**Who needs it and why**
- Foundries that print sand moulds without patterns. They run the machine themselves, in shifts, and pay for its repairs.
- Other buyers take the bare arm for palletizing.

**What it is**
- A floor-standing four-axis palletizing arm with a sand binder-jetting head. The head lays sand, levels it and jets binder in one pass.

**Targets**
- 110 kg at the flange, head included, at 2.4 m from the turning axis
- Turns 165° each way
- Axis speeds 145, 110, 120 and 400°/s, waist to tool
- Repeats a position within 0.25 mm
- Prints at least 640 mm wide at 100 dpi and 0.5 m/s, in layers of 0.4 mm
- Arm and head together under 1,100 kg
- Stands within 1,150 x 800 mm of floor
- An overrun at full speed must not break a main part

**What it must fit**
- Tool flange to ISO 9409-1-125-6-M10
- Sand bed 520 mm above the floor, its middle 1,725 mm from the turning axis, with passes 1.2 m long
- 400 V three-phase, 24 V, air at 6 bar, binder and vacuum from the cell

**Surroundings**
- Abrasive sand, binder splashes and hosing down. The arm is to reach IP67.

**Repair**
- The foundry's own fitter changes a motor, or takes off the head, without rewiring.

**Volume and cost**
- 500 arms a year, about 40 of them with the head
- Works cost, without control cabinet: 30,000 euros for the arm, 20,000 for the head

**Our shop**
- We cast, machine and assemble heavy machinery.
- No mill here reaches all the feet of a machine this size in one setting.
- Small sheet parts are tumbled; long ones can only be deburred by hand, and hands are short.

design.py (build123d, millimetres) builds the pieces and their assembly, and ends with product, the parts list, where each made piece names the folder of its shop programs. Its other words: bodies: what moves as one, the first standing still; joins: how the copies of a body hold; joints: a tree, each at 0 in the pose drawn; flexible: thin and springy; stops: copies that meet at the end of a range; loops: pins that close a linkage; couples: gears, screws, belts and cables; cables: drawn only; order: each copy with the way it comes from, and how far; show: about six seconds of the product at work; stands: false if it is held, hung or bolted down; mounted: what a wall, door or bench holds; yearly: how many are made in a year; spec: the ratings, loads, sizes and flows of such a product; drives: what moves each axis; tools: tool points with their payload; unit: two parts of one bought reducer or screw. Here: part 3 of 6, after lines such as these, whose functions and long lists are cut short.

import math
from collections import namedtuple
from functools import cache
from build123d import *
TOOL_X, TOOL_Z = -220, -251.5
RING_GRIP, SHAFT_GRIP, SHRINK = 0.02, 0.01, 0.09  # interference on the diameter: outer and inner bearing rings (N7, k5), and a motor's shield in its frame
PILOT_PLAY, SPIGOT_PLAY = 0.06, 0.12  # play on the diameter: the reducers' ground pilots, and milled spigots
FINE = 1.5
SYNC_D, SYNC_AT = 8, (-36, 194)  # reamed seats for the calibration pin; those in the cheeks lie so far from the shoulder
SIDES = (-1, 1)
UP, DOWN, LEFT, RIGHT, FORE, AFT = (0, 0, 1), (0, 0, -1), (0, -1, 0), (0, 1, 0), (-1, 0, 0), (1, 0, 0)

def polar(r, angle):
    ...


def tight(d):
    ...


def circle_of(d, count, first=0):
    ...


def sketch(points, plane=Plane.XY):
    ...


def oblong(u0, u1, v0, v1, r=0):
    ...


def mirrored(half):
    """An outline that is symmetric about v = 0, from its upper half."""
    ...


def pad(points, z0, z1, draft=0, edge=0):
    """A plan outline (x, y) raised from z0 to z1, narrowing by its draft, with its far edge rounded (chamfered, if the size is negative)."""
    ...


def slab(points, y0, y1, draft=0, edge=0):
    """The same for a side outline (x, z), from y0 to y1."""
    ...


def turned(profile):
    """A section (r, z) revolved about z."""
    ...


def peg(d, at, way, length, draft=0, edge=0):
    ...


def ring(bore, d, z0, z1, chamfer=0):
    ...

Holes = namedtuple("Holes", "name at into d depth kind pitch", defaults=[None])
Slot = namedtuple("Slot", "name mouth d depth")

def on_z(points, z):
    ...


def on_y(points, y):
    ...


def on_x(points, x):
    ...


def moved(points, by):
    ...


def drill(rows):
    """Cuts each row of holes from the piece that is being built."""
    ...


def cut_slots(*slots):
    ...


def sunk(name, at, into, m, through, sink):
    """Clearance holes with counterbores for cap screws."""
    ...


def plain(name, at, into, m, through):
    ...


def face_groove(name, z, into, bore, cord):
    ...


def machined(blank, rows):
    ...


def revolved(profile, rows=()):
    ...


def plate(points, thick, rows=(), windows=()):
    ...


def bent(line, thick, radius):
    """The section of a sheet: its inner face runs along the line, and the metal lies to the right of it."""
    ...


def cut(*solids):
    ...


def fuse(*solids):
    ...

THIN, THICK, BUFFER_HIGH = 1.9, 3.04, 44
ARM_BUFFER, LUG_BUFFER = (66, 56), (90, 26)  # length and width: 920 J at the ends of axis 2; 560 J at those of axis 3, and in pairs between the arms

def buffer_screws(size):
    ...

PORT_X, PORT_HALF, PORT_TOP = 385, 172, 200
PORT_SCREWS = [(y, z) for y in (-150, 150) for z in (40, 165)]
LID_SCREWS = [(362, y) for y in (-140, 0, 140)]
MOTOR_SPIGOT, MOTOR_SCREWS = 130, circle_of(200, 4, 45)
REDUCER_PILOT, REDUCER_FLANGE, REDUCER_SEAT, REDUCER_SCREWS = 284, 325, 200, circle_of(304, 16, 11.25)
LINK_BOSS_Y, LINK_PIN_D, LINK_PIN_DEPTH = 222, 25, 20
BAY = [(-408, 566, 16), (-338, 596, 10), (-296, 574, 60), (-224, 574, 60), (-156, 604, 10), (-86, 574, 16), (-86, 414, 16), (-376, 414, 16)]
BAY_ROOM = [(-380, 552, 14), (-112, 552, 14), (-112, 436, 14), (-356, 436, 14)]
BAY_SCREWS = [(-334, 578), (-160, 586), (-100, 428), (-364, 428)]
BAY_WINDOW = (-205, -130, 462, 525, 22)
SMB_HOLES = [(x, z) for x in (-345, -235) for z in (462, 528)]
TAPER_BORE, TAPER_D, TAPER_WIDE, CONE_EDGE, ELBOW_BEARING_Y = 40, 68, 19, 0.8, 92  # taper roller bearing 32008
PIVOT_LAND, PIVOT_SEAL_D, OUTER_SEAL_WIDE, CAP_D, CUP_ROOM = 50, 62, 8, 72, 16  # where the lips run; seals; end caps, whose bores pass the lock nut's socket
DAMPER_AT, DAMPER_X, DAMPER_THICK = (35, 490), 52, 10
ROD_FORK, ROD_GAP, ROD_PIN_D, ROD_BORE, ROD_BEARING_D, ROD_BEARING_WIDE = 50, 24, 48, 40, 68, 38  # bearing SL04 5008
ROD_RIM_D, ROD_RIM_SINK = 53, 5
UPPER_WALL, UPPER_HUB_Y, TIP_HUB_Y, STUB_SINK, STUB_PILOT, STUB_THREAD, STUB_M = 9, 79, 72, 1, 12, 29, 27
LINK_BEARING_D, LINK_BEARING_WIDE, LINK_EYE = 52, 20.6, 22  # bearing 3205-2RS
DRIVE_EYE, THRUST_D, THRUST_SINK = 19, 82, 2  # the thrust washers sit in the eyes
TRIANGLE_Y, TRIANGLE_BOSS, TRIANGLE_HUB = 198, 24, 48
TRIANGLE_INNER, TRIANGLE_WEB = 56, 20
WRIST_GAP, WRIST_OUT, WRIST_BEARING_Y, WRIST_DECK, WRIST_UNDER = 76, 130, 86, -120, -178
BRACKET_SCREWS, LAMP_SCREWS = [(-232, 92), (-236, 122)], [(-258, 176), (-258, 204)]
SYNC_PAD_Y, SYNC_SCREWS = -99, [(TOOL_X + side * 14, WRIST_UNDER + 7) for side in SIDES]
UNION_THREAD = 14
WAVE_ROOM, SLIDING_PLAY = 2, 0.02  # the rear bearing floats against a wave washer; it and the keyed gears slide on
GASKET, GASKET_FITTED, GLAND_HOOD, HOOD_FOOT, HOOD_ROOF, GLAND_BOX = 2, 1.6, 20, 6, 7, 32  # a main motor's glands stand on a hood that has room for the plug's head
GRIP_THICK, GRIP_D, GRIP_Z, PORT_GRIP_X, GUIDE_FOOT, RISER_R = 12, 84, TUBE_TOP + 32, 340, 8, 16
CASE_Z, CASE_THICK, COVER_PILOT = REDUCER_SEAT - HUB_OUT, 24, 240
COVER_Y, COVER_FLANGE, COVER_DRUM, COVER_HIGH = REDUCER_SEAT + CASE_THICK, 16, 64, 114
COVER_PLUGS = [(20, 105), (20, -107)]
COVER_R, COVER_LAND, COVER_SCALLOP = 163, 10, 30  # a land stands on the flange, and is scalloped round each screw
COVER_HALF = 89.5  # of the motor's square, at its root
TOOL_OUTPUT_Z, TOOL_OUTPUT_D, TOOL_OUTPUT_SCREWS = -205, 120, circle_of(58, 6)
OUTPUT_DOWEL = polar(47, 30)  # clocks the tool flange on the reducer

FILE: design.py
COVER_HOLES = [
    plain("Reducer screws", on_z(REDUCER_SCREWS, 0), UP, 12, COVER_FLANGE), Holes("Screw faces", on_z(REDUCER_SCREWS, COVER_FLANGE + 2), DOWN, 24, 2, "flat"), Holes("Motor screws", on_z(MOTOR_SCREWS, COVER_HIGH), DOWN, 12, 22, "tap"),
    Holes("Reducer pilot", [(0, 0, 0)], UP, COVER_PILOT, 7, "fit"), Holes("Motor spigot", [(0, 0, COVER_HIGH)], DOWN, MOTOR_SPIGOT, 14, "fit"),
    Holes("Oil plugs", on_z(COVER_PLUGS, COVER_DRUM), DOWN, 20, 17.5, "tap", FINE), face_groove("Oil seal", 0, UP, COVER_PILOT + 12, 2.5),
    Holes("Lifting hole", [(COVER_HALF, 68, COVER_DRUM + 17)], FORE, 12, 16, "tap")]


def gearbox_cover_room():
    r = COVER_PILOT / 2
    return turned([(0, -4), (r - 3, -4), (r - 5, COVER_DRUM - 14, 8), (74, COVER_DRUM - 14, 8), (71, COVER_HIGH - 14, 3), (MOTOR_SPIGOT / 2 - 3, COVER_HIGH - 14), (MOTOR_SPIGOT / 2 - 4, COVER_HIGH + 4), (0, COVER_HIGH + 4)])

@cache
def gearbox_cover_casting():
    top = COVER_FLANGE + 2
    with BuildPart() as cover:
        add(turned([(0, 0), (COVER_R, 0), (COVER_R - 0.5, top, 2), (148, top), (147, top + COVER_LAND, 2), (133, top + COVER_LAND, 2), (131, COVER_DRUM, 3), (0, COVER_DRUM)]))
        cut(*(peg(COVER_SCALLOP, p, UP, COVER_LAND + 1, -3) for p in on_z(REDUCER_SCREWS, top)))
        add(pad(oblong(-COVER_HALF, COVER_HALF, -COVER_HALF, COVER_HALF, 14), COVER_DRUM, COVER_HIGH, 1.5))
        cut(gearbox_cover_room())
    return cover.part


def make_gearbox_cover():
    return machined(gearbox_cover_casting(), COVER_HOLES)


# The tool flange's face is that of ISO 9409-1-125-6-M10.
FLANGE_HIGH, FLANGE_SCREWS, FLANGE_DOWEL, FLANGE_RECESS = TOOL_OUTPUT_Z - TOOL_Z, circle_of(125, 6, 30), (62.5, 0), 80
FLANGE_PROFILE = [(12, 8), (FLANGE_RECESS / 2, 8), (FLANGE_RECESS / 2, 0, -0.8), (80, 0, -1), (80, FLANGE_HIGH + 2, -1), (TOOL_OUTPUT_D / 2, FLANGE_HIGH + 2, -0.5), (TOOL_OUTPUT_D / 2, FLANGE_HIGH), (12, FLANGE_HIGH)]
FLANGE_HOLES = [*sunk("Output screws", on_z(TOOL_OUTPUT_SCREWS, 8), UP, 10, FLANGE_HIGH - 8, 11), Holes("Tool screws", on_z(FLANGE_SCREWS, 0), UP, 10, 20, "tap"), Holes("Dowel", on_z([FLANGE_DOWEL], 0), UP, 10, 12, "dowel"),
                Holes("Sync seat", [(0, -80, FLANGE_HIGH - 10)], RIGHT, SYNC_D, 10, "dowel")]
OUTPUT_SLOT = Slot("Output dowel's slot", Plane((*OUTPUT_DOWEL, FLANGE_HIGH), OUTPUT_DOWEL, DOWN), 10, 11)


def make_tool_flange():
    with BuildPart() as flange:
        revolve(sketch(FLANGE_PROFILE, Plane.XZ), Axis.Z)
        drill(FLANGE_HOLES)
        cut_slots(OUTPUT_SLOT)
    return flange.part


SEAL_RING_LONG, NUT_HIGH = 24, 9
ELBOW_NUT_Y = ELBOW_BEARING_Y + TAPER_WIDE + SEAL_RING_LONG
TRIANGLE_NUT_Y, WRIST_NUT_Y = TRIANGLE_Y + TAPER_WIDE, WRIST_BEARING_Y + TAPER_WIDE
# A stub shaft is drawn with 100 kN onto its collar, the tempered triangle shaft with 130. The right elbow cone, both seal rings and the triangle's cones with their spacer are
# clamped on the triangle shaft's collar; the other collars stop short of their cones, so that the left nut sets the elbow, the spacer the triangle, and two nuts the wrist.
Stub = namedtuple("Stub", "collar nut head hexagon fillet cove", defaults=[0, 0])  # from the collar's seat: its end and the nut's place; length and kind of the driving end; radii in the shoulders and in the thread reliefs
ELBOW_SEAT_Y, WRIST_SEAT_Y = UPPER_HUB_Y - STUB_SINK, TIP_HUB_Y - STUB_SINK
ELBOW_STUB = Stub(ELBOW_BEARING_Y - ELBOW_SEAT_Y - 0.5, ELBOW_NUT_Y - ELBOW_SEAT_Y, 12, False)
TRIANGLE_STUB = Stub(ELBOW_BEARING_Y - ELBOW_SEAT_Y, TRIANGLE_NUT_Y - ELBOW_SEAT_Y, 12, True, CONE_EDGE, 1)
WRIST_STUB = Stub(WRIST_BEARING_Y - WRIST_SEAT_Y - 0.5, WRIST_NUT_Y - WRIST_SEAT_Y, 11, True)
STUB_FLATS, STUB_HEXAGON, STUB_SEAT = 27, 30, TAPER_BORE - 0.02  # the cones slide on the ground seat while their preload is set


def stub_profile(stub):
    r, seat, land, m, root, end = TAPER_BORE / 2, STUB_SEAT / 2, PIVOT_LAND / 2, STUB_M / 2, -STUB_PILOT - STUB_THREAD, stub.nut + NUT_HIGH + 1
    return [(0, root), (m, root, -1.5), (m, -STUB_PILOT - 3), (m - 1.5, -STUB_PILOT - 3, stub.cove), (m - 1.5, 1 - STUB_PILOT, stub.cove), (seat, 1 - STUB_PILOT, -0.8), (seat, 0, stub.fillet),
            (land, 0, -0.5), (land, stub.collar, -0.5), (seat, stub.collar, stub.fillet), (seat, stub.nut - 4), (r - 1.2, stub.nut - 4, stub.cove), (r - 1.2, stub.nut - 1, stub.cove),
            (r, stub.nut - 1), (r, end, -1), (18, end, stub.fillet), (18, end + stub.head, -1), (0, end + stub.head)]


def stub_shaft(stub):
    end = stub.nut + NUT_HIGH + 1
    flat = pad(oblong((STUB_HEXAGON if stub.hexagon else STUB_FLATS) / 2, 22, -22, 22), end + 0.5, end + stub.head)
    with BuildPart() as shaft:
        revolve(sketch(stub_profile(stub), Plane.XZ), Axis.Z)
        cut(*(Rot(0, 0, a) * flat for a in range(0, 360, 60 if stub.hexagon else 180)))
    return shaft.part


SLEEVE_BORE = TAPER_BORE + 0.04
SEAL_RING_PROFILE = [(SLEEVE_BORE / 2, 0, -0.5), (PIVOT_LAND / 2, 0, -1), (PIVOT_LAND / 2, 18), (42, 18), (42, SEAL_RING_LONG, -2), (SLEEVE_BORE / 2, SEAL_RING_LONG, -0.5)]
SPACER_PROFILE = ring(SLEEVE_BORE, 47, 0, TRIANGLE_WEB, 0.5)  # ground to the length that preloads the triangle's cones
ROD_PIN_END, ROD_PIN_STEP = ROD_FORK - 2, ROD_BEARING_WIDE / 2
ROD_PIN_HEAD, ROD_PIN_SEAT, ROD_BUSH_BORE = tight(ROD_PIN_D), ROD_BORE + SHAFT_GRIP, ROD_BORE - 0.04
ROD_PIN_PROFILE = [(8, -ROD_PIN_END, -1.5), (ROD_RIM_D / 2, -ROD_PIN_END, -0.5), (ROD_RIM_D / 2, ROD_RIM_SINK - ROD_FORK), (ROD_PIN_HEAD / 2, ROD_RIM_SINK - ROD_FORK), (ROD_PIN_HEAD / 2, -ROD_PIN_STEP, -0.8),
                   (ROD_PIN_SEAT / 2, -ROD_PIN_STEP), (ROD_PIN_SEAT / 2, ROD_PIN_END, -1), (8, ROD_PIN_END, -1)]
ROD_PIN_HOLES = [Holes("Pulling thread", [(0, 0, -ROD_PIN_END)], UP, 18, 22, "tap", 2)]
ROD_BUSH_PROFILE = ring(ROD_BUSH_BORE, ROD_PIN_HEAD, ROD_PIN_STEP, ROD_PIN_END, 0.8)
ROD_THRUST, LINK_THRUST = ROD_GAP - DRIVE_EYE + THRUST_SINK - 0.3, 3.5  # washers that keep the rods from walking off their bearings
ROD_THRUST_PROFILE = ring(ROD_BEARING_D + 0.6, THRUST_D + 0.08, 0, ROD_THRUST, 0.5)
LINK_GAP = 4
LINK_COLLAR = LINK_GAP + LINK_EYE - LINK_BEARING_WIDE / 2
LINK_WASHER_Z, LINK_SCREW_Z = LINK_COLLAR + LINK_BEARING_WIDE, LINK_GAP + LINK_EYE + 16
LINK_PIN_PROFILE = [(5.5, 1 - LINK_PIN_DEPTH), (tight(LINK_PIN_D) / 2, 1 - LINK_PIN_DEPTH, -0.8), (tight(LINK_PIN_D) / 2, 0), (16.5, 0), (16.5, LINK_COLLAR), (LINK_PIN_D / 2, LINK_COLLAR),
                    (LINK_PIN_D / 2, LINK_WASHER_Z - 0.6, -0.8), (5.5, LINK_WASHER_Z - 0.6)]
LINK_WASHER_PROFILE = [(5.5, LINK_WASHER_Z), (16.5, LINK_WASHER_Z), (16.5, LINK_SCREW_Z + 7), (38, LINK_SCREW_Z + 7), (38, LINK_SCREW_Z + 11, -1.5), (9, LINK_SCREW_Z + 11), (9, LINK_SCREW_Z), (5.5, LINK_SCREW_Z)]


def make_elbow_shaft():
    return stub_shaft(ELBOW_STUB)


def make_triangle_shaft():
    return stub_shaft(TRIANGLE_STUB)


def make_wrist_shaft():
    return stub_shaft(WRIST_STUB)


def make_seal_ring():
    return revolved(SEAL_RING_PROFILE)


def make_triangle_spacer():
    return revolved(SPACER_PROFILE)


def make_rod_pin():
    return revolved(ROD_PIN_PROFILE, ROD_PIN_HOLES)


def make_rod_bush():
    return revolved(ROD_BUSH_PROFILE)


def make_link_pin():
    return revolved(LINK_PIN_PROFILE)


def make_link_washer():
    return revolved(LINK_WASHER_PROFILE)


def make_rod_thrust_washer():
    return revolved(ROD_THRUST_PROFILE)


def make_link_thrust_washer():
    return revolved(ring(33.5, 76, 0, LINK_THRUST))


# ---------------------------------------------------------------- sheet covers, brackets and the resolver board
BEND, POST_HIGH, BOARD_THICK = 3.2, 10, 1.6
DAMPER_OUTLINE = oblong(-28, 28, -25, 25, 6)
BAY_THICK, CABLE_SEAL = 4.76, 12
UNIONS = [(y, 62) for y in (12, 47, 82)]  # y, z: air, binder, vacuum
SEAL_WAYS = [*((-168, 477 + 13 * k, 6) for k in range(4)), (-188, 483.5, 8), (-188, 509.5, 3)]  # x, z, d: resolvers, link, lamp
SOCKETS = [(-70, 98, 40), (15, 98, 25), (80, 98, 25)]  # y, z, thread: motor power, resolver link, tool lines
Lead = namedtuple("Lead", "d y z angle")  # where a line leaves the connector box, and where it lies round the tube of axis 1
MOTOR_LINES = [Lead(d, SOCKETS[0][0] + y, SOCKETS[0][1] + z, angle) for d, y, z, angle in ((12, 13, 0, -52), (12, 0, 13, -104), (12, -13, 0, 165), (9, 0, -13, -150))]
LINK_LINE, TOOL_LINE = Lead(8, *SOCKETS[1][:2], -8), Lead(10, *SOCKETS[2][:2], 32)
TUBE_LINES = [Lead(6, *at, angle) for at, angle in zip(UNIONS, (125, 96, 67))]
LINES = [*MOTOR_LINES, LINK_LINE, TOOL_LINE, *TUBE_LINES]
PORT_GRIP_OUTLINE = oblong(-130, 130, 43, 152, 22)  # 2 mm over the port all round
PORT_GRIP_HOLES = [Holes("Line", [(y, z, 0)], UP, d, GRIP_THICK, "through") for d, y, z, _ in [*LINES, Lead(4, *SOCKETS[0][:2], 0)]]
FRAME_GRIP_HOLES = [Holes("Line", on_z([polar(RISER_R, line.angle)], 0), UP, line.d, GRIP_THICK, "through") for line in LINES]
VENTS = [oblong(x, x + 20, z, z + 4) for x in range(470, 560, 25) for z in range(150, 183, 8)]
LEAD_CLIP_AT = (-100, 508)
BATTERY_AT, GUARD_AT = (-313, 526), (-260, 456)
BATTERY_LID_SCREWS, BATTERY_SCREWS = moved([(x, z) for x in (-36, 36) for z in (-21, 21)], BATTERY_AT), moved([(-16, 0), (16, 0)], BATTERY_AT)
BUTTONS = moved([(x, 0) for x in (-39, -13, 13, 39)], GUARD_AT)
GUARD_SCREWS, GUARD_THICK = moved([(x, z) for x in (-48, 0, 48) for z in (-15, 15)], GUARD_AT), 8
BAY_PLATE_TAPS = [Holes("Lid screws", on_z(BATTERY_LID_SCREWS, BAY_THICK), DOWN, 4, BAY_THICK, "tap through"), Holes("Guard screws", on_z(GUARD_SCREWS, BAY_THICK), DOWN, 4, BAY_THICK, "tap through"),
                  Holes("Clip screw", on_z(moved([(0, -19)], LEAD_CLIP_AT), BAY_THICK), DOWN, 4, BAY_THICK, "tap through")]
BATTERY_WINDOW, BATTERY_LID = ([(x + BATTERY_AT[0], z + BATTERY_AT[1], r) for x, z, r in shape] for shape in (oblong(-28, 28, -18, 18, 4), oblong(-45, 45, -28, 28, 6)))
BATTERY_DEEP = 55
LAMP_AT, BRACKET_X, WRIST_SOCKET, WRIST_UNIONS = (-268, 100, 285), -300, (-14, 109), [(24, 125), (24, 93), (52, 109)]


def make_damper_plate():
    return plate(DAMPER_OUTLINE, THICK, [plain("Screw", [(0, 0, 0)], UP, 8, THICK)])


DAMPER_HOLES = [Holes("Screw head", [(0, 0, 0)], UP, 16, DAMPER_THICK, "through")]


def make_damper():
    return plate(DAMPER_OUTLINE, DAMPER_THICK, DAMPER_HOLES)


def buffer_outline(size):
    return oblong(-size[0] / 2, size[0] / 2, -size[1] / 2, size[1] / 2, 3)


def buffer_holes(size):
    """The screws' heads lie on the plate, far under the full squeeze."""
    return [Holes("Screw heads", on_z(buffer_screws(size), 0), UP, 11, BUFFER_HIGH, "through")]


def buffer_plate(size):
    return plate(buffer_outline(size), THICK, [plain("Screws", on_z(buffer_screws(size), 0), UP, 6, THICK)])


def make_lug_damper_plate():
    return buffer_plate(LUG_BUFFER)


def make_lug_damper():
    return plate(buffer_outline(LUG_BUFFER), BUFFER_HIGH, buffer_holes(LUG_BUFFER))


def make_arm_damper_plate():
    return buffer_plate(ARM_BUFFER)


def make_arm_damper():
    return plate(buffer_outline(ARM_BUFFER), BUFFER_HIGH, buffer_holes(ARM_BUFFER))


SYNC_PLATE = [(TOOL_X + x, WRIST_UNDER + z, r) for z, x, r in mirrored([(10, 0, 0), (12, 8, 3), (12, 20, 4), (0, 20, 4), (-10, 7, 2), (-24, 0, 1)])]


def make_sync_plate():
    """Its tip points at the tool flange's sync seat when axis 4 is at zero."""
    return plate(SYNC_PLATE, THIN, [plain("Screws", on_z(SYNC_SCREWS, 0), UP, 4, THIN)])


PORT_PAD, PORT_PAD_THICK, PORT_PAD_HOLES = oblong(346, 388, -170, -100, 5), 6, [Holes("Screw head", on_z(LID_SCREWS[:1], 0), UP, 13, 6, "through")]


def make_port_pad():
    return plate(PORT_PAD, PORT_PAD_THICK, PORT_PAD_HOLES)


def make_port_grip():
    """A knife slit runs from each hole to the edge"""
    return plate(PORT_GRIP_OUTLINE, GRIP_THICK, PORT_GRIP_HOLES)


def make_frame_grip():
    """Slit in the same way"""
    return revolved(ring(0, GRIP_D + 2, 0, GRIP_THICK), FRAME_GRIP_HOLES)


def make_lead_clip():
    """Screwed to the bay plate; the leads of motor 2 are tied in it."""
    with BuildPart() as clip:
        fuse(pad(oblong(-7, 7, -24, 16, 3), 0, 3), pad(oblong(-4, 4, -13, 14), 3, 22))
        cut(*(peg(d, (-5, y, 12), AFT, 10) for y, d in ((5, 12.4), (-7, 6.4))))
        drill([plain("Screw", [(0, -19, 0)], UP, 4, 3)])
    return clip.part


def make_connector_box():
    half = [(585, 230), (448, 230), (PORT_X + THIN, 170)]
    with BuildPart() as box:
        add(pad(bent(half + [(x, -y) for x, y in half[::-1]], THIN, 2), 14, PORT_TOP))
        cut(*(slab(vent, -240, 240) for vent in VENTS))
        drill([plain("Screws", on_x(PORT_SCREWS, PORT_X), AFT, 6, THIN), *(Holes("Socket", [(PORT_X, y, z)], AFT, m + 0.4, THIN, "through") for y, z, m in SOCKETS),
               Holes("Unions", on_x(UNIONS, PORT_X), AFT, UNION_THREAD + 0.4, THIN, "through")])
    return box.part


def make_box_lid():
    return plate(mirrored([(346, 172, 5), (440, 242, 5), (588, 242, 5), (626, 200, 5)]), THIN, [plain("Screws", on_z(LID_SCREWS, 0), UP, 6, THIN)])


def make_bay_plate():
    rows = [plain("Screws", on_z(BAY_SCREWS, 0), UP, 6, BAY_THICK), Holes("Buttons", on_z(BUTTONS, 0), UP, 12.4, BAY_THICK, "through"), *BAY_PLATE_TAPS]
    return plate(BAY, BAY_THICK, rows, [BATTERY_WINDOW])


BAY_GASKET_HOLES, LID_GASKET_HOLES = [plain("Screws", on_z(BAY_SCREWS, 0), UP, 6, GASKET)], [plain("Screws", on_z(BATTERY_LID_SCREWS, 0), UP, 4, GASKET)]
CABLE_SEAL_OUTLINE = oblong(*(size + more for size, more in zip(BAY_WINDOW, (-2, 2, -2, 2, 2))))  # 2 mm over the window all round
CABLE_SEAL_HOLES = [Holes("Lead", [(x, z, 0)], UP, d, CABLE_SEAL, "through") for x, z, d in SEAL_WAYS]


def make_bay_gasket():
    return plate(BAY, GASKET, BAY_GASKET_HOLES, [BAY_ROOM])


def make_lid_gasket():
    return plate(BATTERY_LID, GASKET, LID_GASKET_HOLES, [BATTERY_WINDOW])


def make_cable_seal():
    """A knife slit runs from each hole to the edge"""
    return plate(CABLE_SEAL_OUTLINE, CABLE_SEAL, CABLE_SEAL_HOLES)


def make_battery_lid():
    return plate(BATTERY_LID, THIN, [plain("Screws", on_z(BATTERY_LID_SCREWS, 0), UP, 4, THIN), plain("Battery screws", on_z(BATTERY_SCREWS, 0), UP, 4, THIN)])


BATTERY_TAPS = [Holes("Inserts", on_z(BATTERY_SCREWS, 0), DOWN, 4, 8, "flat")]


def make_battery():
    return machined(Pos(*BATTERY_AT) * pad(oblong(-26, 26, -16, 16, 5), 0, -BATTERY_DEEP), BATTERY_TAPS)


GUARD_HOLES = [plain("Screws", on_z(GUARD_SCREWS, 0), UP, 4, GUARD_THICK)]


def make_button_guard():
    shift = lambda points: [(x + GUARD_AT[0], z + GUARD_AT[1], r) for x, z, r in points]
    return plate(shift(oblong(-72, 72, -23, 23, 22)), GUARD_THICK, GUARD_HOLES, [shift(oblong(-56, 56, -8.5, 8.5, 8))])


SHELF_SHEET, SHELF_OUT, SHELF_HALF = 1.52, 24, 60
SHELF_HOLES = [plain("Screws", on_z(GUARD_SCREWS[::2], 0), UP, 4, SHELF_SHEET)]


def make_button_shelf():
    """It stands out under the brake buttons, so that nothing leans on them."""
    x, z = GUARD_AT
    section = bent([(z - 23, SHELF_SHEET), (z - 9, SHELF_SHEET), (z - 9, SHELF_OUT)], SHELF_SHEET, 1.6)
    with BuildPart() as shelf:
        add(Rot(0, 0, 90) * slab(section, -x - SHELF_HALF, -x + SHELF_HALF))
        add(slab([(x - SHELF_HALF, -1), (x + SHELF_HALF, -1), (x + SHELF_HALF, SHELF_OUT, 14), (x - SHELF_HALF, SHELF_OUT, 14)], z - 30, z), mode=Mode.INTERSECT)
        drill(SHELF_HOLES)
    return shelf.part


def make_push_button():
    return revolved([(0, -20), (6, -20, -0.6), (6, 0), (7.5, 0), (7.5, 2), (4.5, 2), (4.5, 5, 1), (0, 5)])


def board(holes, margin=7):
    xs, ys = [p[0] for p in holes], [p[1] for p in holes]
    return plate(oblong(min(xs) - margin, max(xs) + margin, min(ys) - margin, max(ys) + margin), BOARD_THICK, [Holes("Screws", on_z(holes, 0), UP, 4.3, BOARD_THICK, "through")])


def make_resolver_board():
    return board(SMB_HOLES)


def make_cable_bracket():
    with BuildPart() as bracket:
        add(pad(bent([(-212, WRIST_GAP - THICK), (BRACKET_X, WRIST_GAP - THICK), (BRACKET_X, -36)], THICK, BEND), 78, 140))
        drill([plain("Screws", on_y(BRACKET_SCREWS, WRIST_GAP), LEFT, 6, THICK), Holes("Socket", on_x([WRIST_SOCKET], BRACKET_X), FORE, SOCKETS[2][2] + 0.4, THICK, "through"),
               Holes("Unions", on_x(WRIST_UNIONS, BRACKET_X), FORE, UNION_THREAD + 0.4, THICK, "through")])
    return bracket.part


def make_lamp_bracket():
    x, y, z = LAMP_AT
    with BuildPart() as bracket:
        add(Rot(0, 0, 90) * slab(bent([(y + 18, z - THICK), (WRIST_GAP, z - THICK), (WRIST_GAP, 162)], THICK, BEND), -x - 22, -x + 18))
        drill([plain("Screws", on_y(LAMP_SCREWS, WRIST_GAP), LEFT, 6, THICK), Holes("Lamp", [LAMP_AT], DOWN, 12.2, THICK, "through")])
    return bracket.part


def make_lamp_body():
    return revolved([(0, -12), (6, -12, -0.6), (6, 0), (15, 0), (15, 44, 2), (0, 44)])


def make_lamp_lens():
    return revolved([(0, 44), (12, 44), (12, 60, 11), (0, 60)])


# ---------------------------------------------------------------- print head: from the flange's face, the trough on +x
BEAM_TOP, BEAM_UNDER, BEAM_HALF, BEAM_END, BEAM_WALL, BEAM_ROOF = -31.75, -150, 85, 430, 6, 12
END_THICK, PLATE_THICK = 9.53, 12.7
ADAPTER_SCREWS = [(x, y) for x in (-58, 58) for y in (-84, 84)]
END_SCREWS = [(x, z) for x in (-72, 72) for z in (-50, -137)]
END_GLAND, CELL_GLAND = (33, -76), (-31, -76)
BRACKET_Y, BRACKET_THICK, BRACKET_UNDER, BRACKET_SEAT, BRACKET_BOLTS = 404, 19.05, -18, -22, (-50, 50)
AUGER_X, AUGER_Z, AUGER_D, AUGER_WIRE, AUGER_PITCH, AUGER_TURNS = 166, -136, 19.05, 6.35, 36, 20  # feed screw
TROUGH_END, TROUGH_TOP, CELL_UNDER, BLOCK_UNDER = 375, -79, -82, -100
TROUGH_OUT = TROUGH_END + PLATE_THICK
SPREADER_END, SPREADER_TOP, BED_Z = 380, -62, -231
SPREADER_SCREWS = [(y, z) for y in (-330, -110, 110, 330) for z in (-80, -112)]
BAR_SCREWS, DAM_SCREWS = [(y, BED_Z + 13) for y in range(-340, 341, 170)], [(BEAM_HALF + PLATE_THICK / 2, z) for z in (-175, -205)]
Hood = namedtuple("Hood", "inner outer top screws ways")  # drawn on the right; the one over the board is turned about to the left
BOARD_HOOD, TANK_HOOD = Hood(118, 392, 58, (150, 290), ((50, 22, 20), (24, 34, 12))), Hood(155, 365, 76, (215, 325), ((-40, 22, 12), (-16, 54, 12)))  # each way is x, z and its gland's thread
HOOD_SHEET, HOOD_SCREW_Z = 1.52, -48
HOOD_SCREWS = [(side * y, HOOD_SCREW_Z) for side, hood in zip(SIDES, (BOARD_HOOD, TANK_HOOD)) for y in hood.screws]
HEAD_BOARD_HOLES = [(x, y) for x in (-66, 22) for y in (-366, -216)]
VALVE_SCREWS, TANK_SCREWS = [(54, -330), (54, -290)], [(-66, 281), (66, 281)]
TANK_FACE, TANK_PORTS = 208, [(-40, 22), (0, -12)]  # binder in and out
TRAP_AT, TRAP_D, TRAP_HIGH = (0, 281, 41), 44, 26  # the vacuum is drawn over the middle of the roof, where the level stays when the binder sloshes
JET_TILT, JET_COUNT, JET_PITCH, JET_ROW = 8, 12, 59.25, 10
CARRIER_HALF, CARRIER_WALL, CARRIER_HIGH, CARRIER_END = 29, 8, 145, 375
# The trailing row sits one step lower in the tilted carrier, so that all nozzles stand 3 mm over the bed
JET_STEP, JET_NOSE, JET_FOOT, JET_SCREWS = round(2 * JET_ROW * math.tan(math.radians(JET_TILT)), 1), 2.6, 6, [(0, -43), (0, 43)]
CARRIER_PLACE = Pos(-139, 0, BED_Z + 7) * Rot(0, JET_TILT, 0)
CARRIER_BOLTS, LEDGE = [(-71, y) for y in (-300, -100, 100, 300)], 8
JETS = [(JET_ROW * (1 if k % 2 else -1), (k - (JET_COUNT - 1) / 2) * JET_PITCH) for k in range(JET_COUNT)]
JET_PLACES = [(x, y, -JET_STEP * (x < 0)) for x, y in JETS]
FEED_Y = (JETS[2][1], JETS[8][1])  # data cable, binder tube
BINDER_VALVE_AT, BINDER_VALVE_SCREWS = (34, 180), [(34, 164), (34, 196)]
BEAM_DOWELS, SPREADER_DOWELS, DRIVER_WAY_D = [(0, -84), (0, 84)], [(-220, -96), (220, -96)], 18
JACKS, JACK_Z, JACK_HIGH = (-255, 255), -203, 15.875  # two screws that level the blade
JACK_SCREWS = [(y + side * 11, JACK_Z + JACK_HIGH / 2) for y in JACKS for side in SIDES]
BEAM_WAYS, BEAM_WAY_D, BEAM_WAY_LIP = [(0, -165), (0, 180)], 30, 2

ADAPTER_HOLES = [*sunk("Flange screws", on_z(FLANGE_SCREWS, BEAM_TOP), UP, 10, -BEAM_TOP, 12), *sunk("Beam screws", on_z(ADAPTER_SCREWS, 0), DOWN, 10, -BEAM_TOP, 12),
                 Holes("Dowel", on_z([FLANGE_DOWEL], 0), DOWN, 10, 12, "dowel"), Holes("Beam dowels", on_z(BEAM_DOWELS, BEAM_TOP), UP, 10, 10, "dowel")]
ADAPTER_PLAN, ADAPTER_PILOT = oblong(-76, 76, -100, 100, 8), 6


def make_adapter():
    with BuildPart() as adapter:
        extrude(sketch(ADAPTER_PLAN), BEAM_TOP)
        add(turned(ring(0, FLANGE_RECESS - SPIGOT_PLAY, 0, ADAPTER_PILOT)))
        drill(ADAPTER_HOLES)
    return adapter.part


BEAM_SECTION = oblong(-BEAM_HALF, BEAM_HALF, BEAM_UNDER, BEAM_TOP, 2)
BEAM_HOLLOW = oblong(BEAM_WALL - BEAM_HALF, BEAM_HALF - BEAM_WALL, BEAM_UNDER + BEAM_WALL, BEAM_TOP - BEAM_ROOF, -22)
BEAM_HOLES = [
    Holes("Adapter screws", on_z(ADAPTER_SCREWS, BEAM_TOP), DOWN, 10, BEAM_ROOF + 7, "tap through"),
    Holes("Driver ways", on_z(FLANGE_SCREWS, BEAM_TOP), DOWN, DRIVER_WAY_D, BEAM_ROOF + 7, "through"), Holes("Driver ways", on_z(FLANGE_SCREWS, BEAM_UNDER), UP, DRIVER_WAY_D, BEAM_WALL + 7, "through"),
    Holes("Adapter dowel", on_z(BEAM_DOWELS[:1], BEAM_TOP), DOWN, 10, BEAM_ROOF, "reamed through"), Holes("Spreader dowel", on_x(SPREADER_DOWELS[:1], BEAM_HALF), FORE, 6, BEAM_WALL, "reamed through"),
    Holes("Bracket screws", [(x, side * BRACKET_Y, BEAM_TOP) for x in BRACKET_BOLTS for side in SIDES], DOWN, 8, BEAM_ROOF, "tap through"),
    Holes("Board and valve", on_z(HEAD_BOARD_HOLES + VALVE_SCREWS + TANK_SCREWS + BINDER_VALVE_SCREWS, BEAM_TOP), DOWN, 4, 7.5, "tap"),
    Holes("Grommet seats", on_z(BEAM_WAYS, BEAM_TOP), DOWN, 41, BEAM_ROOF - BEAM_WAY_LIP, "flat"), Holes("Grommets", on_z(BEAM_WAYS, BEAM_TOP), DOWN, BEAM_WAY_D, BEAM_ROOF, "through"),
    Holes("Carrier screws", on_z(CARRIER_BOLTS, BEAM_UNDER), UP, 6, 10, "tap"),
    Holes("Feed glands", [(25, y, BEAM_UNDER) for y in FEED_Y], UP, 12, BEAM_WALL, "tap through", FINE),
    Holes("Spreader screws", on_x(SPREADER_SCREWS, BEAM_HALF), FORE, 6, BEAM_WALL, "tap through"),
    *(row for side in SIDES for row in (Holes("Hood screws", on_x(HOOD_SCREWS, side * BEAM_HALF), (-side, 0, 0), 5, 10, "tap"),
                                         Holes("End screws", on_y(END_SCREWS, side * BEAM_END), (0, -side, 0), 6, 14, "tap")))]
ADAPTER_SLOT = Slot("Adapter dowel's slot", Plane((*BEAM_DOWELS[1], BEAM_TOP), RIGHT, DOWN), 10, BEAM_ROOF)
SPREADER_SLOT = Slot("Spreader dowel's slot", Plane((BEAM_HALF, *SPREADER_DOWELS[1]), RIGHT, FORE), 6, BEAM_WALL)


def make_beam():
    with BuildPart() as beam:
        add(slab(BEAM_SECTION, -BEAM_END, BEAM_END))
        cut(slab(BEAM_HOLLOW, -BEAM_END, BEAM_END))
        drill(BEAM_HOLES)
        cut_slots(ADAPTER_SLOT, SPREADER_SLOT)
    return beam.part


BEAM_CAP_HOLES = [plain("Screws", on_z(END_SCREWS, END_THICK), DOWN, 6, END_THICK), Holes("Gland", on_z([END_GLAND], END_THICK), DOWN, 20, END_THICK, "tap through", FINE),
                  Holes("Cell gland", on_z([CELL_GLAND], END_THICK), DOWN, 12, END_THICK, "tap through", FINE)]


def make_beam_cap():
    return plate(BEAM_SECTION, END_THICK, BEAM_CAP_HOLES)


CATCH_Z = BLOCK_UNDER - 3.05  # a lip 2 mm under the cell block, which catches the trough if its load cell breaks
BRACKET_OUTLINE = [(192, BRACKET_UNDER), (192, -4, 4), (181, 2, 10), (108, 13, 20), (-82, -19, 6), (-84, BEAM_TOP), (89, BEAM_TOP, 4), (89, CATCH_Z - 17, 6),
                   (156, CATCH_Z - 8, 3), (156, CATCH_Z, 2), (114, CATCH_Z, 6), (114, BRACKET_UNDER, 8)]
TROUGH_BRACKET_HOLES = [*sunk("Beam screws", [(x, 6, BRACKET_THICK / 2) for x in BRACKET_BOLTS], LEFT, 8, 6 - BEAM_TOP, 6 - BRACKET_SEAT),
                        *sunk("Cell screw", [(AUGER_X, 6, BRACKET_THICK / 2)], LEFT, 8, 6 - BRACKET_UNDER, 14)]


def make_trough_bracket():
    return plate(BRACKET_OUTLINE, BRACKET_THICK, TROUGH_BRACKET_HOLES)


CELL_TAPS = [Holes("Top", [(AUGER_X, 0, BRACKET_UNDER)], DOWN, 8, 12, "flat"), Holes("Foot", [(AUGER_X, 0, CELL_UNDER)], UP, 8, 12, "flat")]


def make_load_cell():
    with BuildPart() as cell:
        add(slab(oblong(AUGER_X - 26, AUGER_X + 26, CELL_UNDER, BRACKET_UNDER), -9.5, 9.5))
        cut(slab(oblong(AUGER_X - 35, AUGER_X + 14, -41, -33, 3.9), -10, 10), slab(oblong(AUGER_X - 14, AUGER_X + 35, -67, -59, 3.9), -10, 10))
        drill(CELL_TAPS)
    return cell.part


BLOCK_LONG, BLOCK_SCREWS = 25.4, [(AUGER_X + x, (CELL_UNDER + BLOCK_UNDER) / 2) for x in (-17, 17)]
BLOCK_SECTION = oblong(AUGER_X - 25.4, AUGER_X + 25.4, BLOCK_UNDER - 1.05, CELL_UNDER)
BLOCK_HOLES = [plain("Cell screw", [(AUGER_X, BRACKET_Y - TROUGH_OUT, CELL_UNDER)], DOWN, 8, 19.05), plain("Trough screws", on_y(BLOCK_SCREWS, 0), RIGHT, 5, BLOCK_LONG)]


def make_cell_block():
    return machined(slab(BLOCK_SECTION, 0, BLOCK_LONG), BLOCK_HOLES)


GATE_Z, GATE_HALF, GATE_FLAG, GATE_STROKE, PUSH_AT = -165.95, 23.5, 400, 10, (216, -168)
# A felt on a strip of very soft foam seals the outlets onto the gate and wipes it. The foam is squeezed 2 mm, five times the scatter of slot, gate and seal, and the gate drags 45 to 60 N.
# What passes the felt lies in a gap of nine grains and drops out through the lips
GATE_FELT, GATE_FOAM, FOAM_SQUEEZE, FELT_HALF, SLOT_ROOF = 2, 6, 2, 16, -160.2
SEAL_ROOF = round(GATE_Z + THICK + GATE_FELT + GATE_FOAM - FOAM_SQUEEZE, 2)
GATE_NOSE, GATE_TIP, GATE_BEVEL = -TROUGH_END - 8, 0.6, 16  # the nose is ground to a ramp that lifts the felt as the gate goes in
RELIEFS = [(AUGER_X + side * 22, y) for y in range(-360, 361, 60) for side in SIDES]
OUTLETS = [(AUGER_X + side * 9, y + side * 7) for y in range(-345, 346, 30) for side in SIDES]
TROUGH_SCREWS = [(114, -93), (220, -93), (134, -160), (198, -160)]

TROUGH_SECTION = [(106, TROUGH_TOP), (106, -114, 4), (126, -134, 4), (126, -172, 1), (147, -172), (147, -166), (142, -166), (142, SLOT_ROOF),
                  *((AUGER_X + side * (FELT_HALF + 0.5), z) for side in SIDES for z in (SLOT_ROOF, SEAL_ROOF)[::-side]), (190, SLOT_ROOF), (190, -166), (185, -166), (185, -172),
                  (206, -172, 1), (206, -138, 4), (228, -124, 4), (228, TROUGH_TOP), (223, TROUGH_TOP), (223, -84), (213, -87, 2), (213, -99, 2), (223, -102), (223, -118, 4),
                  (AUGER_X + 18, -132, 4), (AUGER_X + 18, AUGER_Z - 18, 17.5), (AUGER_X - 18, AUGER_Z - 18, 17.5), (AUGER_X - 18, -132, 4), (111, -110, 4), (111, -102), (121, -99, 2), (121, -87, 2), (111, -84), (111, TROUGH_TOP)]
TROUGH_HOLES = [Holes("Outlets", on_z(OUTLETS, SEAL_ROOF), UP, 6, 11, "through"), Holes("Reliefs", on_z(RELIEFS, -172), UP, 3.5, 6, "through"),
                *(Holes("End screws", on_y(TROUGH_SCREWS, side * TROUGH_END), (0, -side, 0), 5, 12, "tap") for side in SIDES)]


def make_trough():
    return machined(slab(TROUGH_SECTION, -TROUGH_END, TROUGH_END), TROUGH_HOLES)


AUGER_BEARING, AUGER_SEAL, AUGER_SEAT = (AUGER_D, 25.4, 3.97), (AUGER_D, 25.4, 3.2), 4  # bearing R1634 and a lip seal, each against its side of a web, with grease between
AUGER_FLOAT = 0.3  # end room of the idle bearing, since the trough grows more than the shaft when warm
GEARMOTOR_SCREWS = moved(circle_of(54, 3, 90), (AUGER_X, AUGER_Z))
TROUGH_CAP_OUTLINE = [(106, TROUGH_TOP, 2), (106, -116, 6), (124, -140, 6), (124, -182, 3), (230, -182, 6), (230, TROUGH_TOP, 2)]
GATE_WINDOW, FLAG_TOP = oblong(AUGER_X - 25.5, AUGER_X + 25.5, -174, -162.3, 1), -132


def cap_holes(z, into, seat=AUGER_SEAT):
    """What both ends of the trough have, from their outer face. The thin outer rings slide in, and the two webs locate the feed screw."""
    back = tuple(-v for v in into)
    return [Holes("Bearing seat", [(AUGER_X, AUGER_Z, z)], into, AUGER_BEARING[1] + SLIDING_PLAY, seat, "fit"),
            Holes("Shaft", [(AUGER_X, AUGER_Z, z + into[2] * seat)], into, 23.5, PLATE_THICK - seat, "through"),
            Holes("Seal seat", [(AUGER_X, AUGER_Z, z + into[2] * PLATE_THICK)], back, AUGER_SEAL[1], AUGER_SEAT, "fit"), plain("Trough screws", on_z(TROUGH_SCREWS, z), into, 5, PLATE_THICK),
            Holes("Block screws", on_z(BLOCK_SCREWS, z), into, 5, PLATE_THICK, "tap through"), Holes("Flange screws", on_z(GEARMOTOR_SCREWS, z), into, 4, PLATE_THICK, "tap through")]


TROUGH_CAP_HOLES = [*cap_holes(PLATE_THICK, DOWN), Holes("Cylinder nose", on_z([PUSH_AT], PLATE_THICK), DOWN, 16, PLATE_THICK, "tap through", FINE)]
IDLE_CAP_HOLES = [*cap_holes(0, UP, AUGER_SEAT + AUGER_FLOAT), Holes("Rod guide", on_z([PUSH_AT], 0), UP, 10.5, PLATE_THICK, "through")]


def make_trough_cap():
    return plate(TROUGH_CAP_OUTLINE, PLATE_THICK, TROUGH_CAP_HOLES, [GATE_WINDOW])


def make_idle_cap():
    return plate(TROUGH_CAP_OUTLINE, PLATE_THICK, IDLE_CAP_HOLES, [GATE_WINDOW])


def make_bearing_retainer():
    shape = [(AUGER_X + x, AUGER_Z + z, r) for x, z, r in ((-33, -20, 6), (33, -20, 6), (33, 33, 33), (-33, 33, 33))]
    return plate(shape, THICK, [plain("Screws", on_z(GEARMOTOR_SCREWS, 0), UP, 4, THICK), Holes("Shaft end", [(AUGER_X, AUGER_Z, 0)], UP, 23.5, THICK, "through")])


def make_gate():
    with BuildPart() as gate:
        add(Rot(0, 0, 90) * slab(bent([(GATE_NOSE, GATE_Z + THICK), (GATE_FLAG, GATE_Z + THICK), (GATE_FLAG, FLAG_TOP)], THICK, BEND), -AUGER_X - GATE_HALF, -AUGER_X + GATE_HALF))
        add(slab([(AUGER_X, -156), (200, -156, 2), (200, -178, 3), (226, -178, 3), (226, FLAG_TOP, 3), (AUGER_X, FLAG_TOP)], GATE_FLAG, GATE_FLAG + THICK))
        cut(Pos(AUGER_X, GATE_NOSE, GATE_Z + GATE_TIP) * Rot(GATE_BEVEL, 0, 0) * pad(oblong(-30, 30, -2, 12), 0, 5))
        drill([Holes("Outlets", on_z(moved(OUTLETS, (0, -GATE_STROKE)), GATE_Z), UP, 6, THICK, "through"), plain("Push rod", on_y([PUSH_AT], GATE_FLAG), RIGHT, 6, THICK)])
    return gate.part


FELT_OUTLINE = oblong(AUGER_X - FELT_HALF, AUGER_X + FELT_HALF, -TROUGH_END, TROUGH_END)
FELT_HOLES, FOAM_HOLES = ([Holes("Outlets", on_z(OUTLETS, 0), UP, 7, thick, "through")] for thick in (GATE_FELT, GATE_FOAM))


def make_gate_felt():
    return plate(FELT_OUTLINE, GATE_FELT, FELT_HOLES)


def make_gate_foam():
    return plate(FELT_OUTLINE, GATE_FOAM, FOAM_HOLES)


PISTON_SHOULDER, PUSH_ROD_D = 22, 9.525
PUSH_ROD_LONG = GATE_FLAG + TROUGH_OUT - PISTON_SHOULDER
PUSH_ROD_HOLES = [Holes("Ends", [(0, 0, 0)], UP, 6, 16, "tap"), Holes("Ends", [(0, 0, PUSH_ROD_LONG)], DOWN, 6, 16, "tap")]


def make_push_rod():
    return revolved(ring(0, PUSH_ROD_D, 0, PUSH_ROD_LONG), PUSH_ROD_HOLES)


CYLINDER_PORTS = (-12, -60)


def make_cylinder_barrel():
    with BuildPart() as barrel:
        add(turned([(0, -76), (8, -76, -1), (8, -68), (10, -68), (10, 0), (8, 0), (8, 14, -0.8), (3.03, 14), (3.03, -30), (8, -30), (8, -40 - GATE_STROKE), (0, -40 - GATE_STROKE)]))
        fuse(*(peg(10, (8.5, 0, z), AFT, 15, 0, 2) for z in CYLINDER_PORTS))
    return barrel.part


def make_cylinder_piston():
    return revolved([(0, -40 - GATE_STROKE), (7.97, -40 - GATE_STROKE), (7.97, -30 - GATE_STROKE), (3, -30 - GATE_STROKE), (3, PISTON_SHOULDER + 13, -0.5), (0, PISTON_SHOULDER + 13)])


SET_SCREW_Z, MOTOR_SHAFT_D, MOTOR_SHAFT_LONG, MOTOR_FLAT = 17, 10, 24, 4.3
AUGER_HOLES = [Holes("Motor shaft", [(0, 0, 0)], UP, MOTOR_SHAFT_D, MOTOR_SHAFT_LONG + 2, "dowel"), Holes("Set screw", [(0, AUGER_D / 2, SET_SCREW_Z)], LEFT, 5, AUGER_D / 2 - 4, "tap through")]
AUGER_LONG, AUGER_BAR = 2 * TROUGH_OUT, AUGER_D + SHAFT_GRIP  # bar ground to k6, which takes the bearings as it is
AUGER_PROFILE = ring(0, AUGER_BAR, 0, AUGER_LONG, 0.5)
FLIGHT_R, FLIGHT_Z = (AUGER_D + AUGER_WIRE) / 2, 30


def make_auger_shaft():
    return revolved(AUGER_PROFILE, AUGER_HOLES)


def make_auger_flight():
    turn = Edge.make_helix(AUGER_PITCH, AUGER_PITCH, FLIGHT_R)
    with BuildPart() as one:
        sweep(Face(Wire.make_circle(AUGER_WIRE / 2, Plane(turn @ 0, z_dir=RIGHT))), turn, is_frenet=True)
    skin, *ends = one.part.faces().sort_by(SortBy.AREA, reverse=True)
    first, last = sorted(ends, key=lambda f: f.center().Z)
    with BuildPart() as flight:
        add(Solid(Shell([first, *(Pos(0, 0, k * AUGER_PITCH) * skin for k in range(AUGER_TURNS)), Pos(0, 0, (AUGER_TURNS - 1) * AUGER_PITCH) * last])))
    return flight.part


def make_gearmotor_case():
    return revolved([(0, -132), (21, -132, 3), (21, -62), (22.5, -62), (22.5, -5), (32, -5), (32, 0), (13, 0), (13, -1), (MOTOR_SHAFT_D / 2 + 0.03, -1), (MOTOR_SHAFT_D / 2 + 0.03, -9.97), (9.03, -9.97), (9.03, -20.03), (0, -20.03)],
                    [plain("Screws", on_z(circle_of(54, 3, 90), -5), UP, 4, 5)])


def make_gearmotor_output():
    with BuildPart() as shaft:
        add(turned([(0, -20), (9, -20), (9, -10), (MOTOR_SHAFT_D / 2 - 0.01, -10), (MOTOR_SHAFT_D / 2 - 0.01, MOTOR_SHAFT_LONG, -0.5), (0, MOTOR_SHAFT_LONG)]))
        cut(pad(oblong(-6, 6, MOTOR_FLAT, 6), 6, MOTOR_SHAFT_LONG))
    return shaft.part


SPREADER_HOLES = [plain("Beam screws", on_z(SPREADER_SCREWS, PLATE_THICK), DOWN, 6, PLATE_THICK), Holes("Bar screws", on_z(BAR_SCREWS, PLATE_THICK), DOWN, 7, PLATE_THICK, "through"),  # 1 mm each way for the blade
                  plain("Jack blocks", on_z(JACK_SCREWS, PLATE_THICK), DOWN, 5, PLATE_THICK), Holes("Dowels", on_z(SPREADER_DOWELS, PLATE_THICK), DOWN, 6, PLATE_THICK, "reamed through"),
                  *(Holes("Dam screws", [(side * SPREADER_END, z, PLATE_THICK / 2) for _, z in DAM_SCREWS], (-side, 0, 0), 5, 12, "tap") for side in SIDES)]
SPREADER_OUTLINE = oblong(-SPREADER_END, SPREADER_END, BED_Z + 4, SPREADER_TOP)
BAR_THICK, BAR_HIGH = 9.525, 22
BAR_SECTION = oblong(BEAM_HALF - BAR_THICK, BEAM_HALF, BED_Z, BED_Z + BAR_HIGH)
BAR_HOLES = [Holes("Screws", on_x(BAR_SCREWS, BEAM_HALF), FORE, 5, BAR_THICK, "tap through")]


JACK_LONG, JACK_X = 36, BEAM_HALF - BAR_THICK / 2
JACK_HOLES = [Holes("Screws", on_x([(y - JACKS[1], z) for y, z in JACK_SCREWS[2:]], BEAM_HALF), FORE, 5, BAR_THICK, "tap through"), Holes("Jack", [(JACK_X, 0, JACK_Z + JACK_HIGH)], DOWN, 5, JACK_HIGH, "tap through")]


def make_jack_block():
    return machined(slab(oblong(BEAM_HALF - BAR_THICK, BEAM_HALF, JACK_Z, JACK_Z + JACK_HIGH), -JACK_LONG / 2, JACK_LONG / 2), JACK_HOLES)


def make_spreader_plate():
    return plate(SPREADER_OUTLINE, PLATE_THICK, SPREADER_HOLES)


def make_spreader_bar():
    return machined(slab(BAR_SECTION, -SPREADER_END, SPREADER_END), BAR_HOLES)


def make_side_dam():
    return plate(oblong(52, 120, BED_Z + 2, -158, 3), THICK, [plain("Screws", on_z(DAM_SCREWS, 0), UP, 5, THICK)])


def in_carrier(x, y, z):
    return tuple((CARRIER_PLACE.inverse() * Pos(x, y, z)).position)


CARRIER_IN = CARRIER_HALF - CARRIER_WALL
CARRIER_LEDGE = [in_carrier(x, 0, z)[::2] for x, z in ((-92, BEAM_UNDER - LEDGE), (-65, BEAM_UNDER - LEDGE), (-65, BEAM_UNDER), (-BEAM_HALF, BEAM_UNDER), (-BEAM_HALF, BEAM_UNDER + 14))]
CARRIER_SECTION = [(-CARRIER_HALF, 0, 1), (CARRIER_HALF, 0, 1), (CARRIER_HALF, CARRIER_LEDGE[0][1] - 6, 3), *CARRIER_LEDGE, (CARRIER_HALF, CARRIER_LEDGE[-1][1] + 4, 3),
                   (CARRIER_HALF, CARRIER_HIGH), (CARRIER_IN, CARRIER_HIGH), (CARRIER_IN, CARRIER_WALL, 2), (0, CARRIER_WALL), (0, CARRIER_WALL - JET_STEP),
                   (-CARRIER_IN, CARRIER_WALL - JET_STEP, 2), (-CARRIER_IN, CARRIER_HIGH), (-CARRIER_HALF, CARRIER_HIGH)]
CARRIER_CAP_SCREWS = [(side * (CARRIER_IN + CARRIER_WALL / 2), z) for side in SIDES for z in (22, 122)]
CARRIER_LID_SCREWS = [(side * (CARRIER_IN + CARRIER_WALL / 2), y) for side in SIDES for y in (-330, 0, 330)]
CARRIER_GLANDS, JET_SLOT = [(CARRIER_HALF, y, 34) for y in FEED_Y], oblong(-6, 6, -36.2, 36.2, 5)
CARRIER_HOLES = [
    plain("Beam screws", [in_carrier(x, y, BEAM_UNDER) for x, y in CARRIER_BOLTS], (math.sin(math.radians(JET_TILT)), 0, -math.cos(math.radians(JET_TILT))), 6, LEDGE),
    *(Holes("Module screws", on_z(moved(JET_SCREWS, at[:2]), 0), UP, 3, CARRIER_WALL + at[2], "tap through") for at in JET_PLACES),
    Holes("Lid screws", on_z(CARRIER_LID_SCREWS, CARRIER_HIGH), DOWN, 4, 10, "tap"), Holes("Feed glands", CARRIER_GLANDS, FORE, 12, CARRIER_WALL, "tap through", FINE),
    *(Holes("Cap screws", on_y(CARRIER_CAP_SCREWS, side * CARRIER_END), (0, -side, 0), 4, 10, "tap") for side in SIDES)]


def make_jet_carrier():
    with BuildPart() as carrier:
        add(slab(CARRIER_SECTION, -CARRIER_END, CARRIER_END))
        cut(*(Pos(*at) * pad(JET_SLOT, 0, CARRIER_WALL) for at in JETS))
        drill(CARRIER_HOLES)
    return carrier.part


def make_carrier_cap():
    return plate(oblong(-CARRIER_HALF - 3, CARRIER_HALF + 3, 0, CARRIER_HIGH, 2), THICK, [plain("Screws", on_z(CARRIER_CAP_SCREWS, 0), UP, 4, THICK)])


def make_carrier_lid():
    return plate(oblong(-CARRIER_HALF - 3, CARRIER_HALF + 3, -CARRIER_END - THICK, CARRIER_END + THICK, 2), THICK, [plain("Screws", on_z(CARRIER_LID_SCREWS, 0), UP, 4, THICK)])


def make_inkjet_module():
    with BuildPart() as module:
        fuse(pad(oblong(-5.97, 5.97, -35.97, 35.97, 5), -JET_NOSE, CARRIER_WALL), pad(oblong(-8, 8, -48, 48), CARRIER_WALL, CARRIER_WALL + JET_FOOT),
             pad(oblong(-8, 8, -37, 37), CARRIER_WALL + JET_FOOT, 96), pad(oblong(-4, 4, -20, 20), 96, CARRIER_HIGH - 4))
        drill([plain("Screws", on_z(JET_SCREWS, CARRIER_WALL), UP, 3, JET_FOOT)])
    return module.part


HOOD_PULL_SCREWS = [(-12, 30), (12, 30)]


def hood(size):
    top, hem, flat, radius = size.top - HOOD_SHEET, HOOD_SCREW_Z + 4, BEAM_HALF - 18, 2
    half = [(BEAM_HALF, HOOD_SCREW_Z - 10), (BEAM_HALF, top - 18), (flat, top)]
    y0, y1 = size.inner + HOOD_SHEET, size.outer - HOOD_SHEET
    ears = [p for y in size.screws for p in ((y - 13, hem, 1), (y - 9, HOOD_SCREW_Z - 9, 6), (y + 9, HOOD_SCREW_Z - 9, 6), (y + 13, hem, 1))]
    flap = [(flat - 3, top - 5), (BEAM_HALF - 2, top - 21, 2), (BEAM_HALF - 2, BEAM_TOP + 1, 2), (2 - BEAM_HALF, BEAM_TOP + 1, 2), (2 - BEAM_HALF, top - 21, 2), (3 - flat, top - 5)]
    with BuildPart() as cover:
        add(slab(bent(half + [(-x, z) for x, z in half[::-1]], HOOD_SHEET, radius), y0 + radius + 1, y1 - radius - 1))
        cut(Rot(0, 0, 90) * slab([(y0, hem), *ears, (y1, hem), (y1, -70), (y0, -70)], -100, 100))
        add(Rot(0, 0, 90) * slab(bent([(y1, top - 5), (y1, top), (y0, top), (y0, top - 5)], HOOD_SHEET, radius), 3 - flat, flat - 3))
        fuse(slab(flap, y0, size.inner), slab(flap, y1, size.outer))
        drill([*(plain("Screws", [(side * BEAM_HALF, y, HOOD_SCREW_Z) for y in size.screws], (side, 0, 0), 5, HOOD_SHEET) for side in SIDES),
               *(Holes("Gland", [(x, size.inner, z)], RIGHT, m + 0.4, HOOD_SHEET, "through") for x, z, m in size.ways), plain("Pull screws", on_y(HOOD_PULL_SCREWS, y1), RIGHT, 4, HOOD_SHEET)])
    return cover.part


def make_hood():
    return hood(BOARD_HOOD)


HOOD_SEAL, HOOD_SQUEEZE = 10, 3


def hood_seal_outline(more):
    half, top, floor = BEAM_HALF + more, BOARD_HOOD.top - HOOD_SHEET + more, BEAM_TOP - more
    return [(-half, floor), (half, floor), (half, top, -18), (-half, top, -18)]


def make_hood_seal():
    """A foam frame behind each end wall of the board's hood, which closes its corners and its foot"""
    return plate(hood_seal_outline(HOOD_SQUEEZE), HOOD_SEAL, windows=[hood_seal_outline(HOOD_SQUEEZE - HOOD_SEAL)])


def make_binder_valve():
    x, y = BINDER_VALVE_AT
    with BuildPart() as valve:
        fuse(pad(oblong(x - 9, x + 9, y - 21, y + 21, 3), BEAM_TOP, BEAM_TOP + 4), pad(oblong(x - 10, x + 10, y - 10, y + 10, 2), BEAM_TOP, BEAM_TOP + 26), peg(18, (x, y, BEAM_TOP + 26), UP, 26, 0, 2))
        drill([plain("Screws", on_z(BINDER_VALVE_SCREWS, BEAM_TOP), UP, 4, 4)])
    return valve.part


def make_tank_hood():
    return hood(TANK_HOOD)


PULL_TAPS = [Holes("Inserts", on_y(HOOD_PULL_SCREWS, 0), RIGHT, 4, 8, "flat")]


def make_hood_pull():
    return machined(Rot(0, 0, 90) * slab([(0, 23), (11, 23), (11, 32, 2), (22, 30), (22, 38, 3), (0, 38)], -20, 20), PULL_TAPS)


def make_head_board():
    return board(HEAD_BOARD_HOLES)


def make_gate_valve():
    with BuildPart() as valve:
        fuse(pad(oblong(44, 64, -340, -280, 2), BEAM_TOP, BEAM_TOP + 19), pad(oblong(45, 63, -280, -236, 2), BEAM_TOP + 2, BEAM_TOP + 30))
        drill([plain("Screws", on_z(VALVE_SCREWS, BEAM_TOP), UP, 4, 19)])
    return valve.part
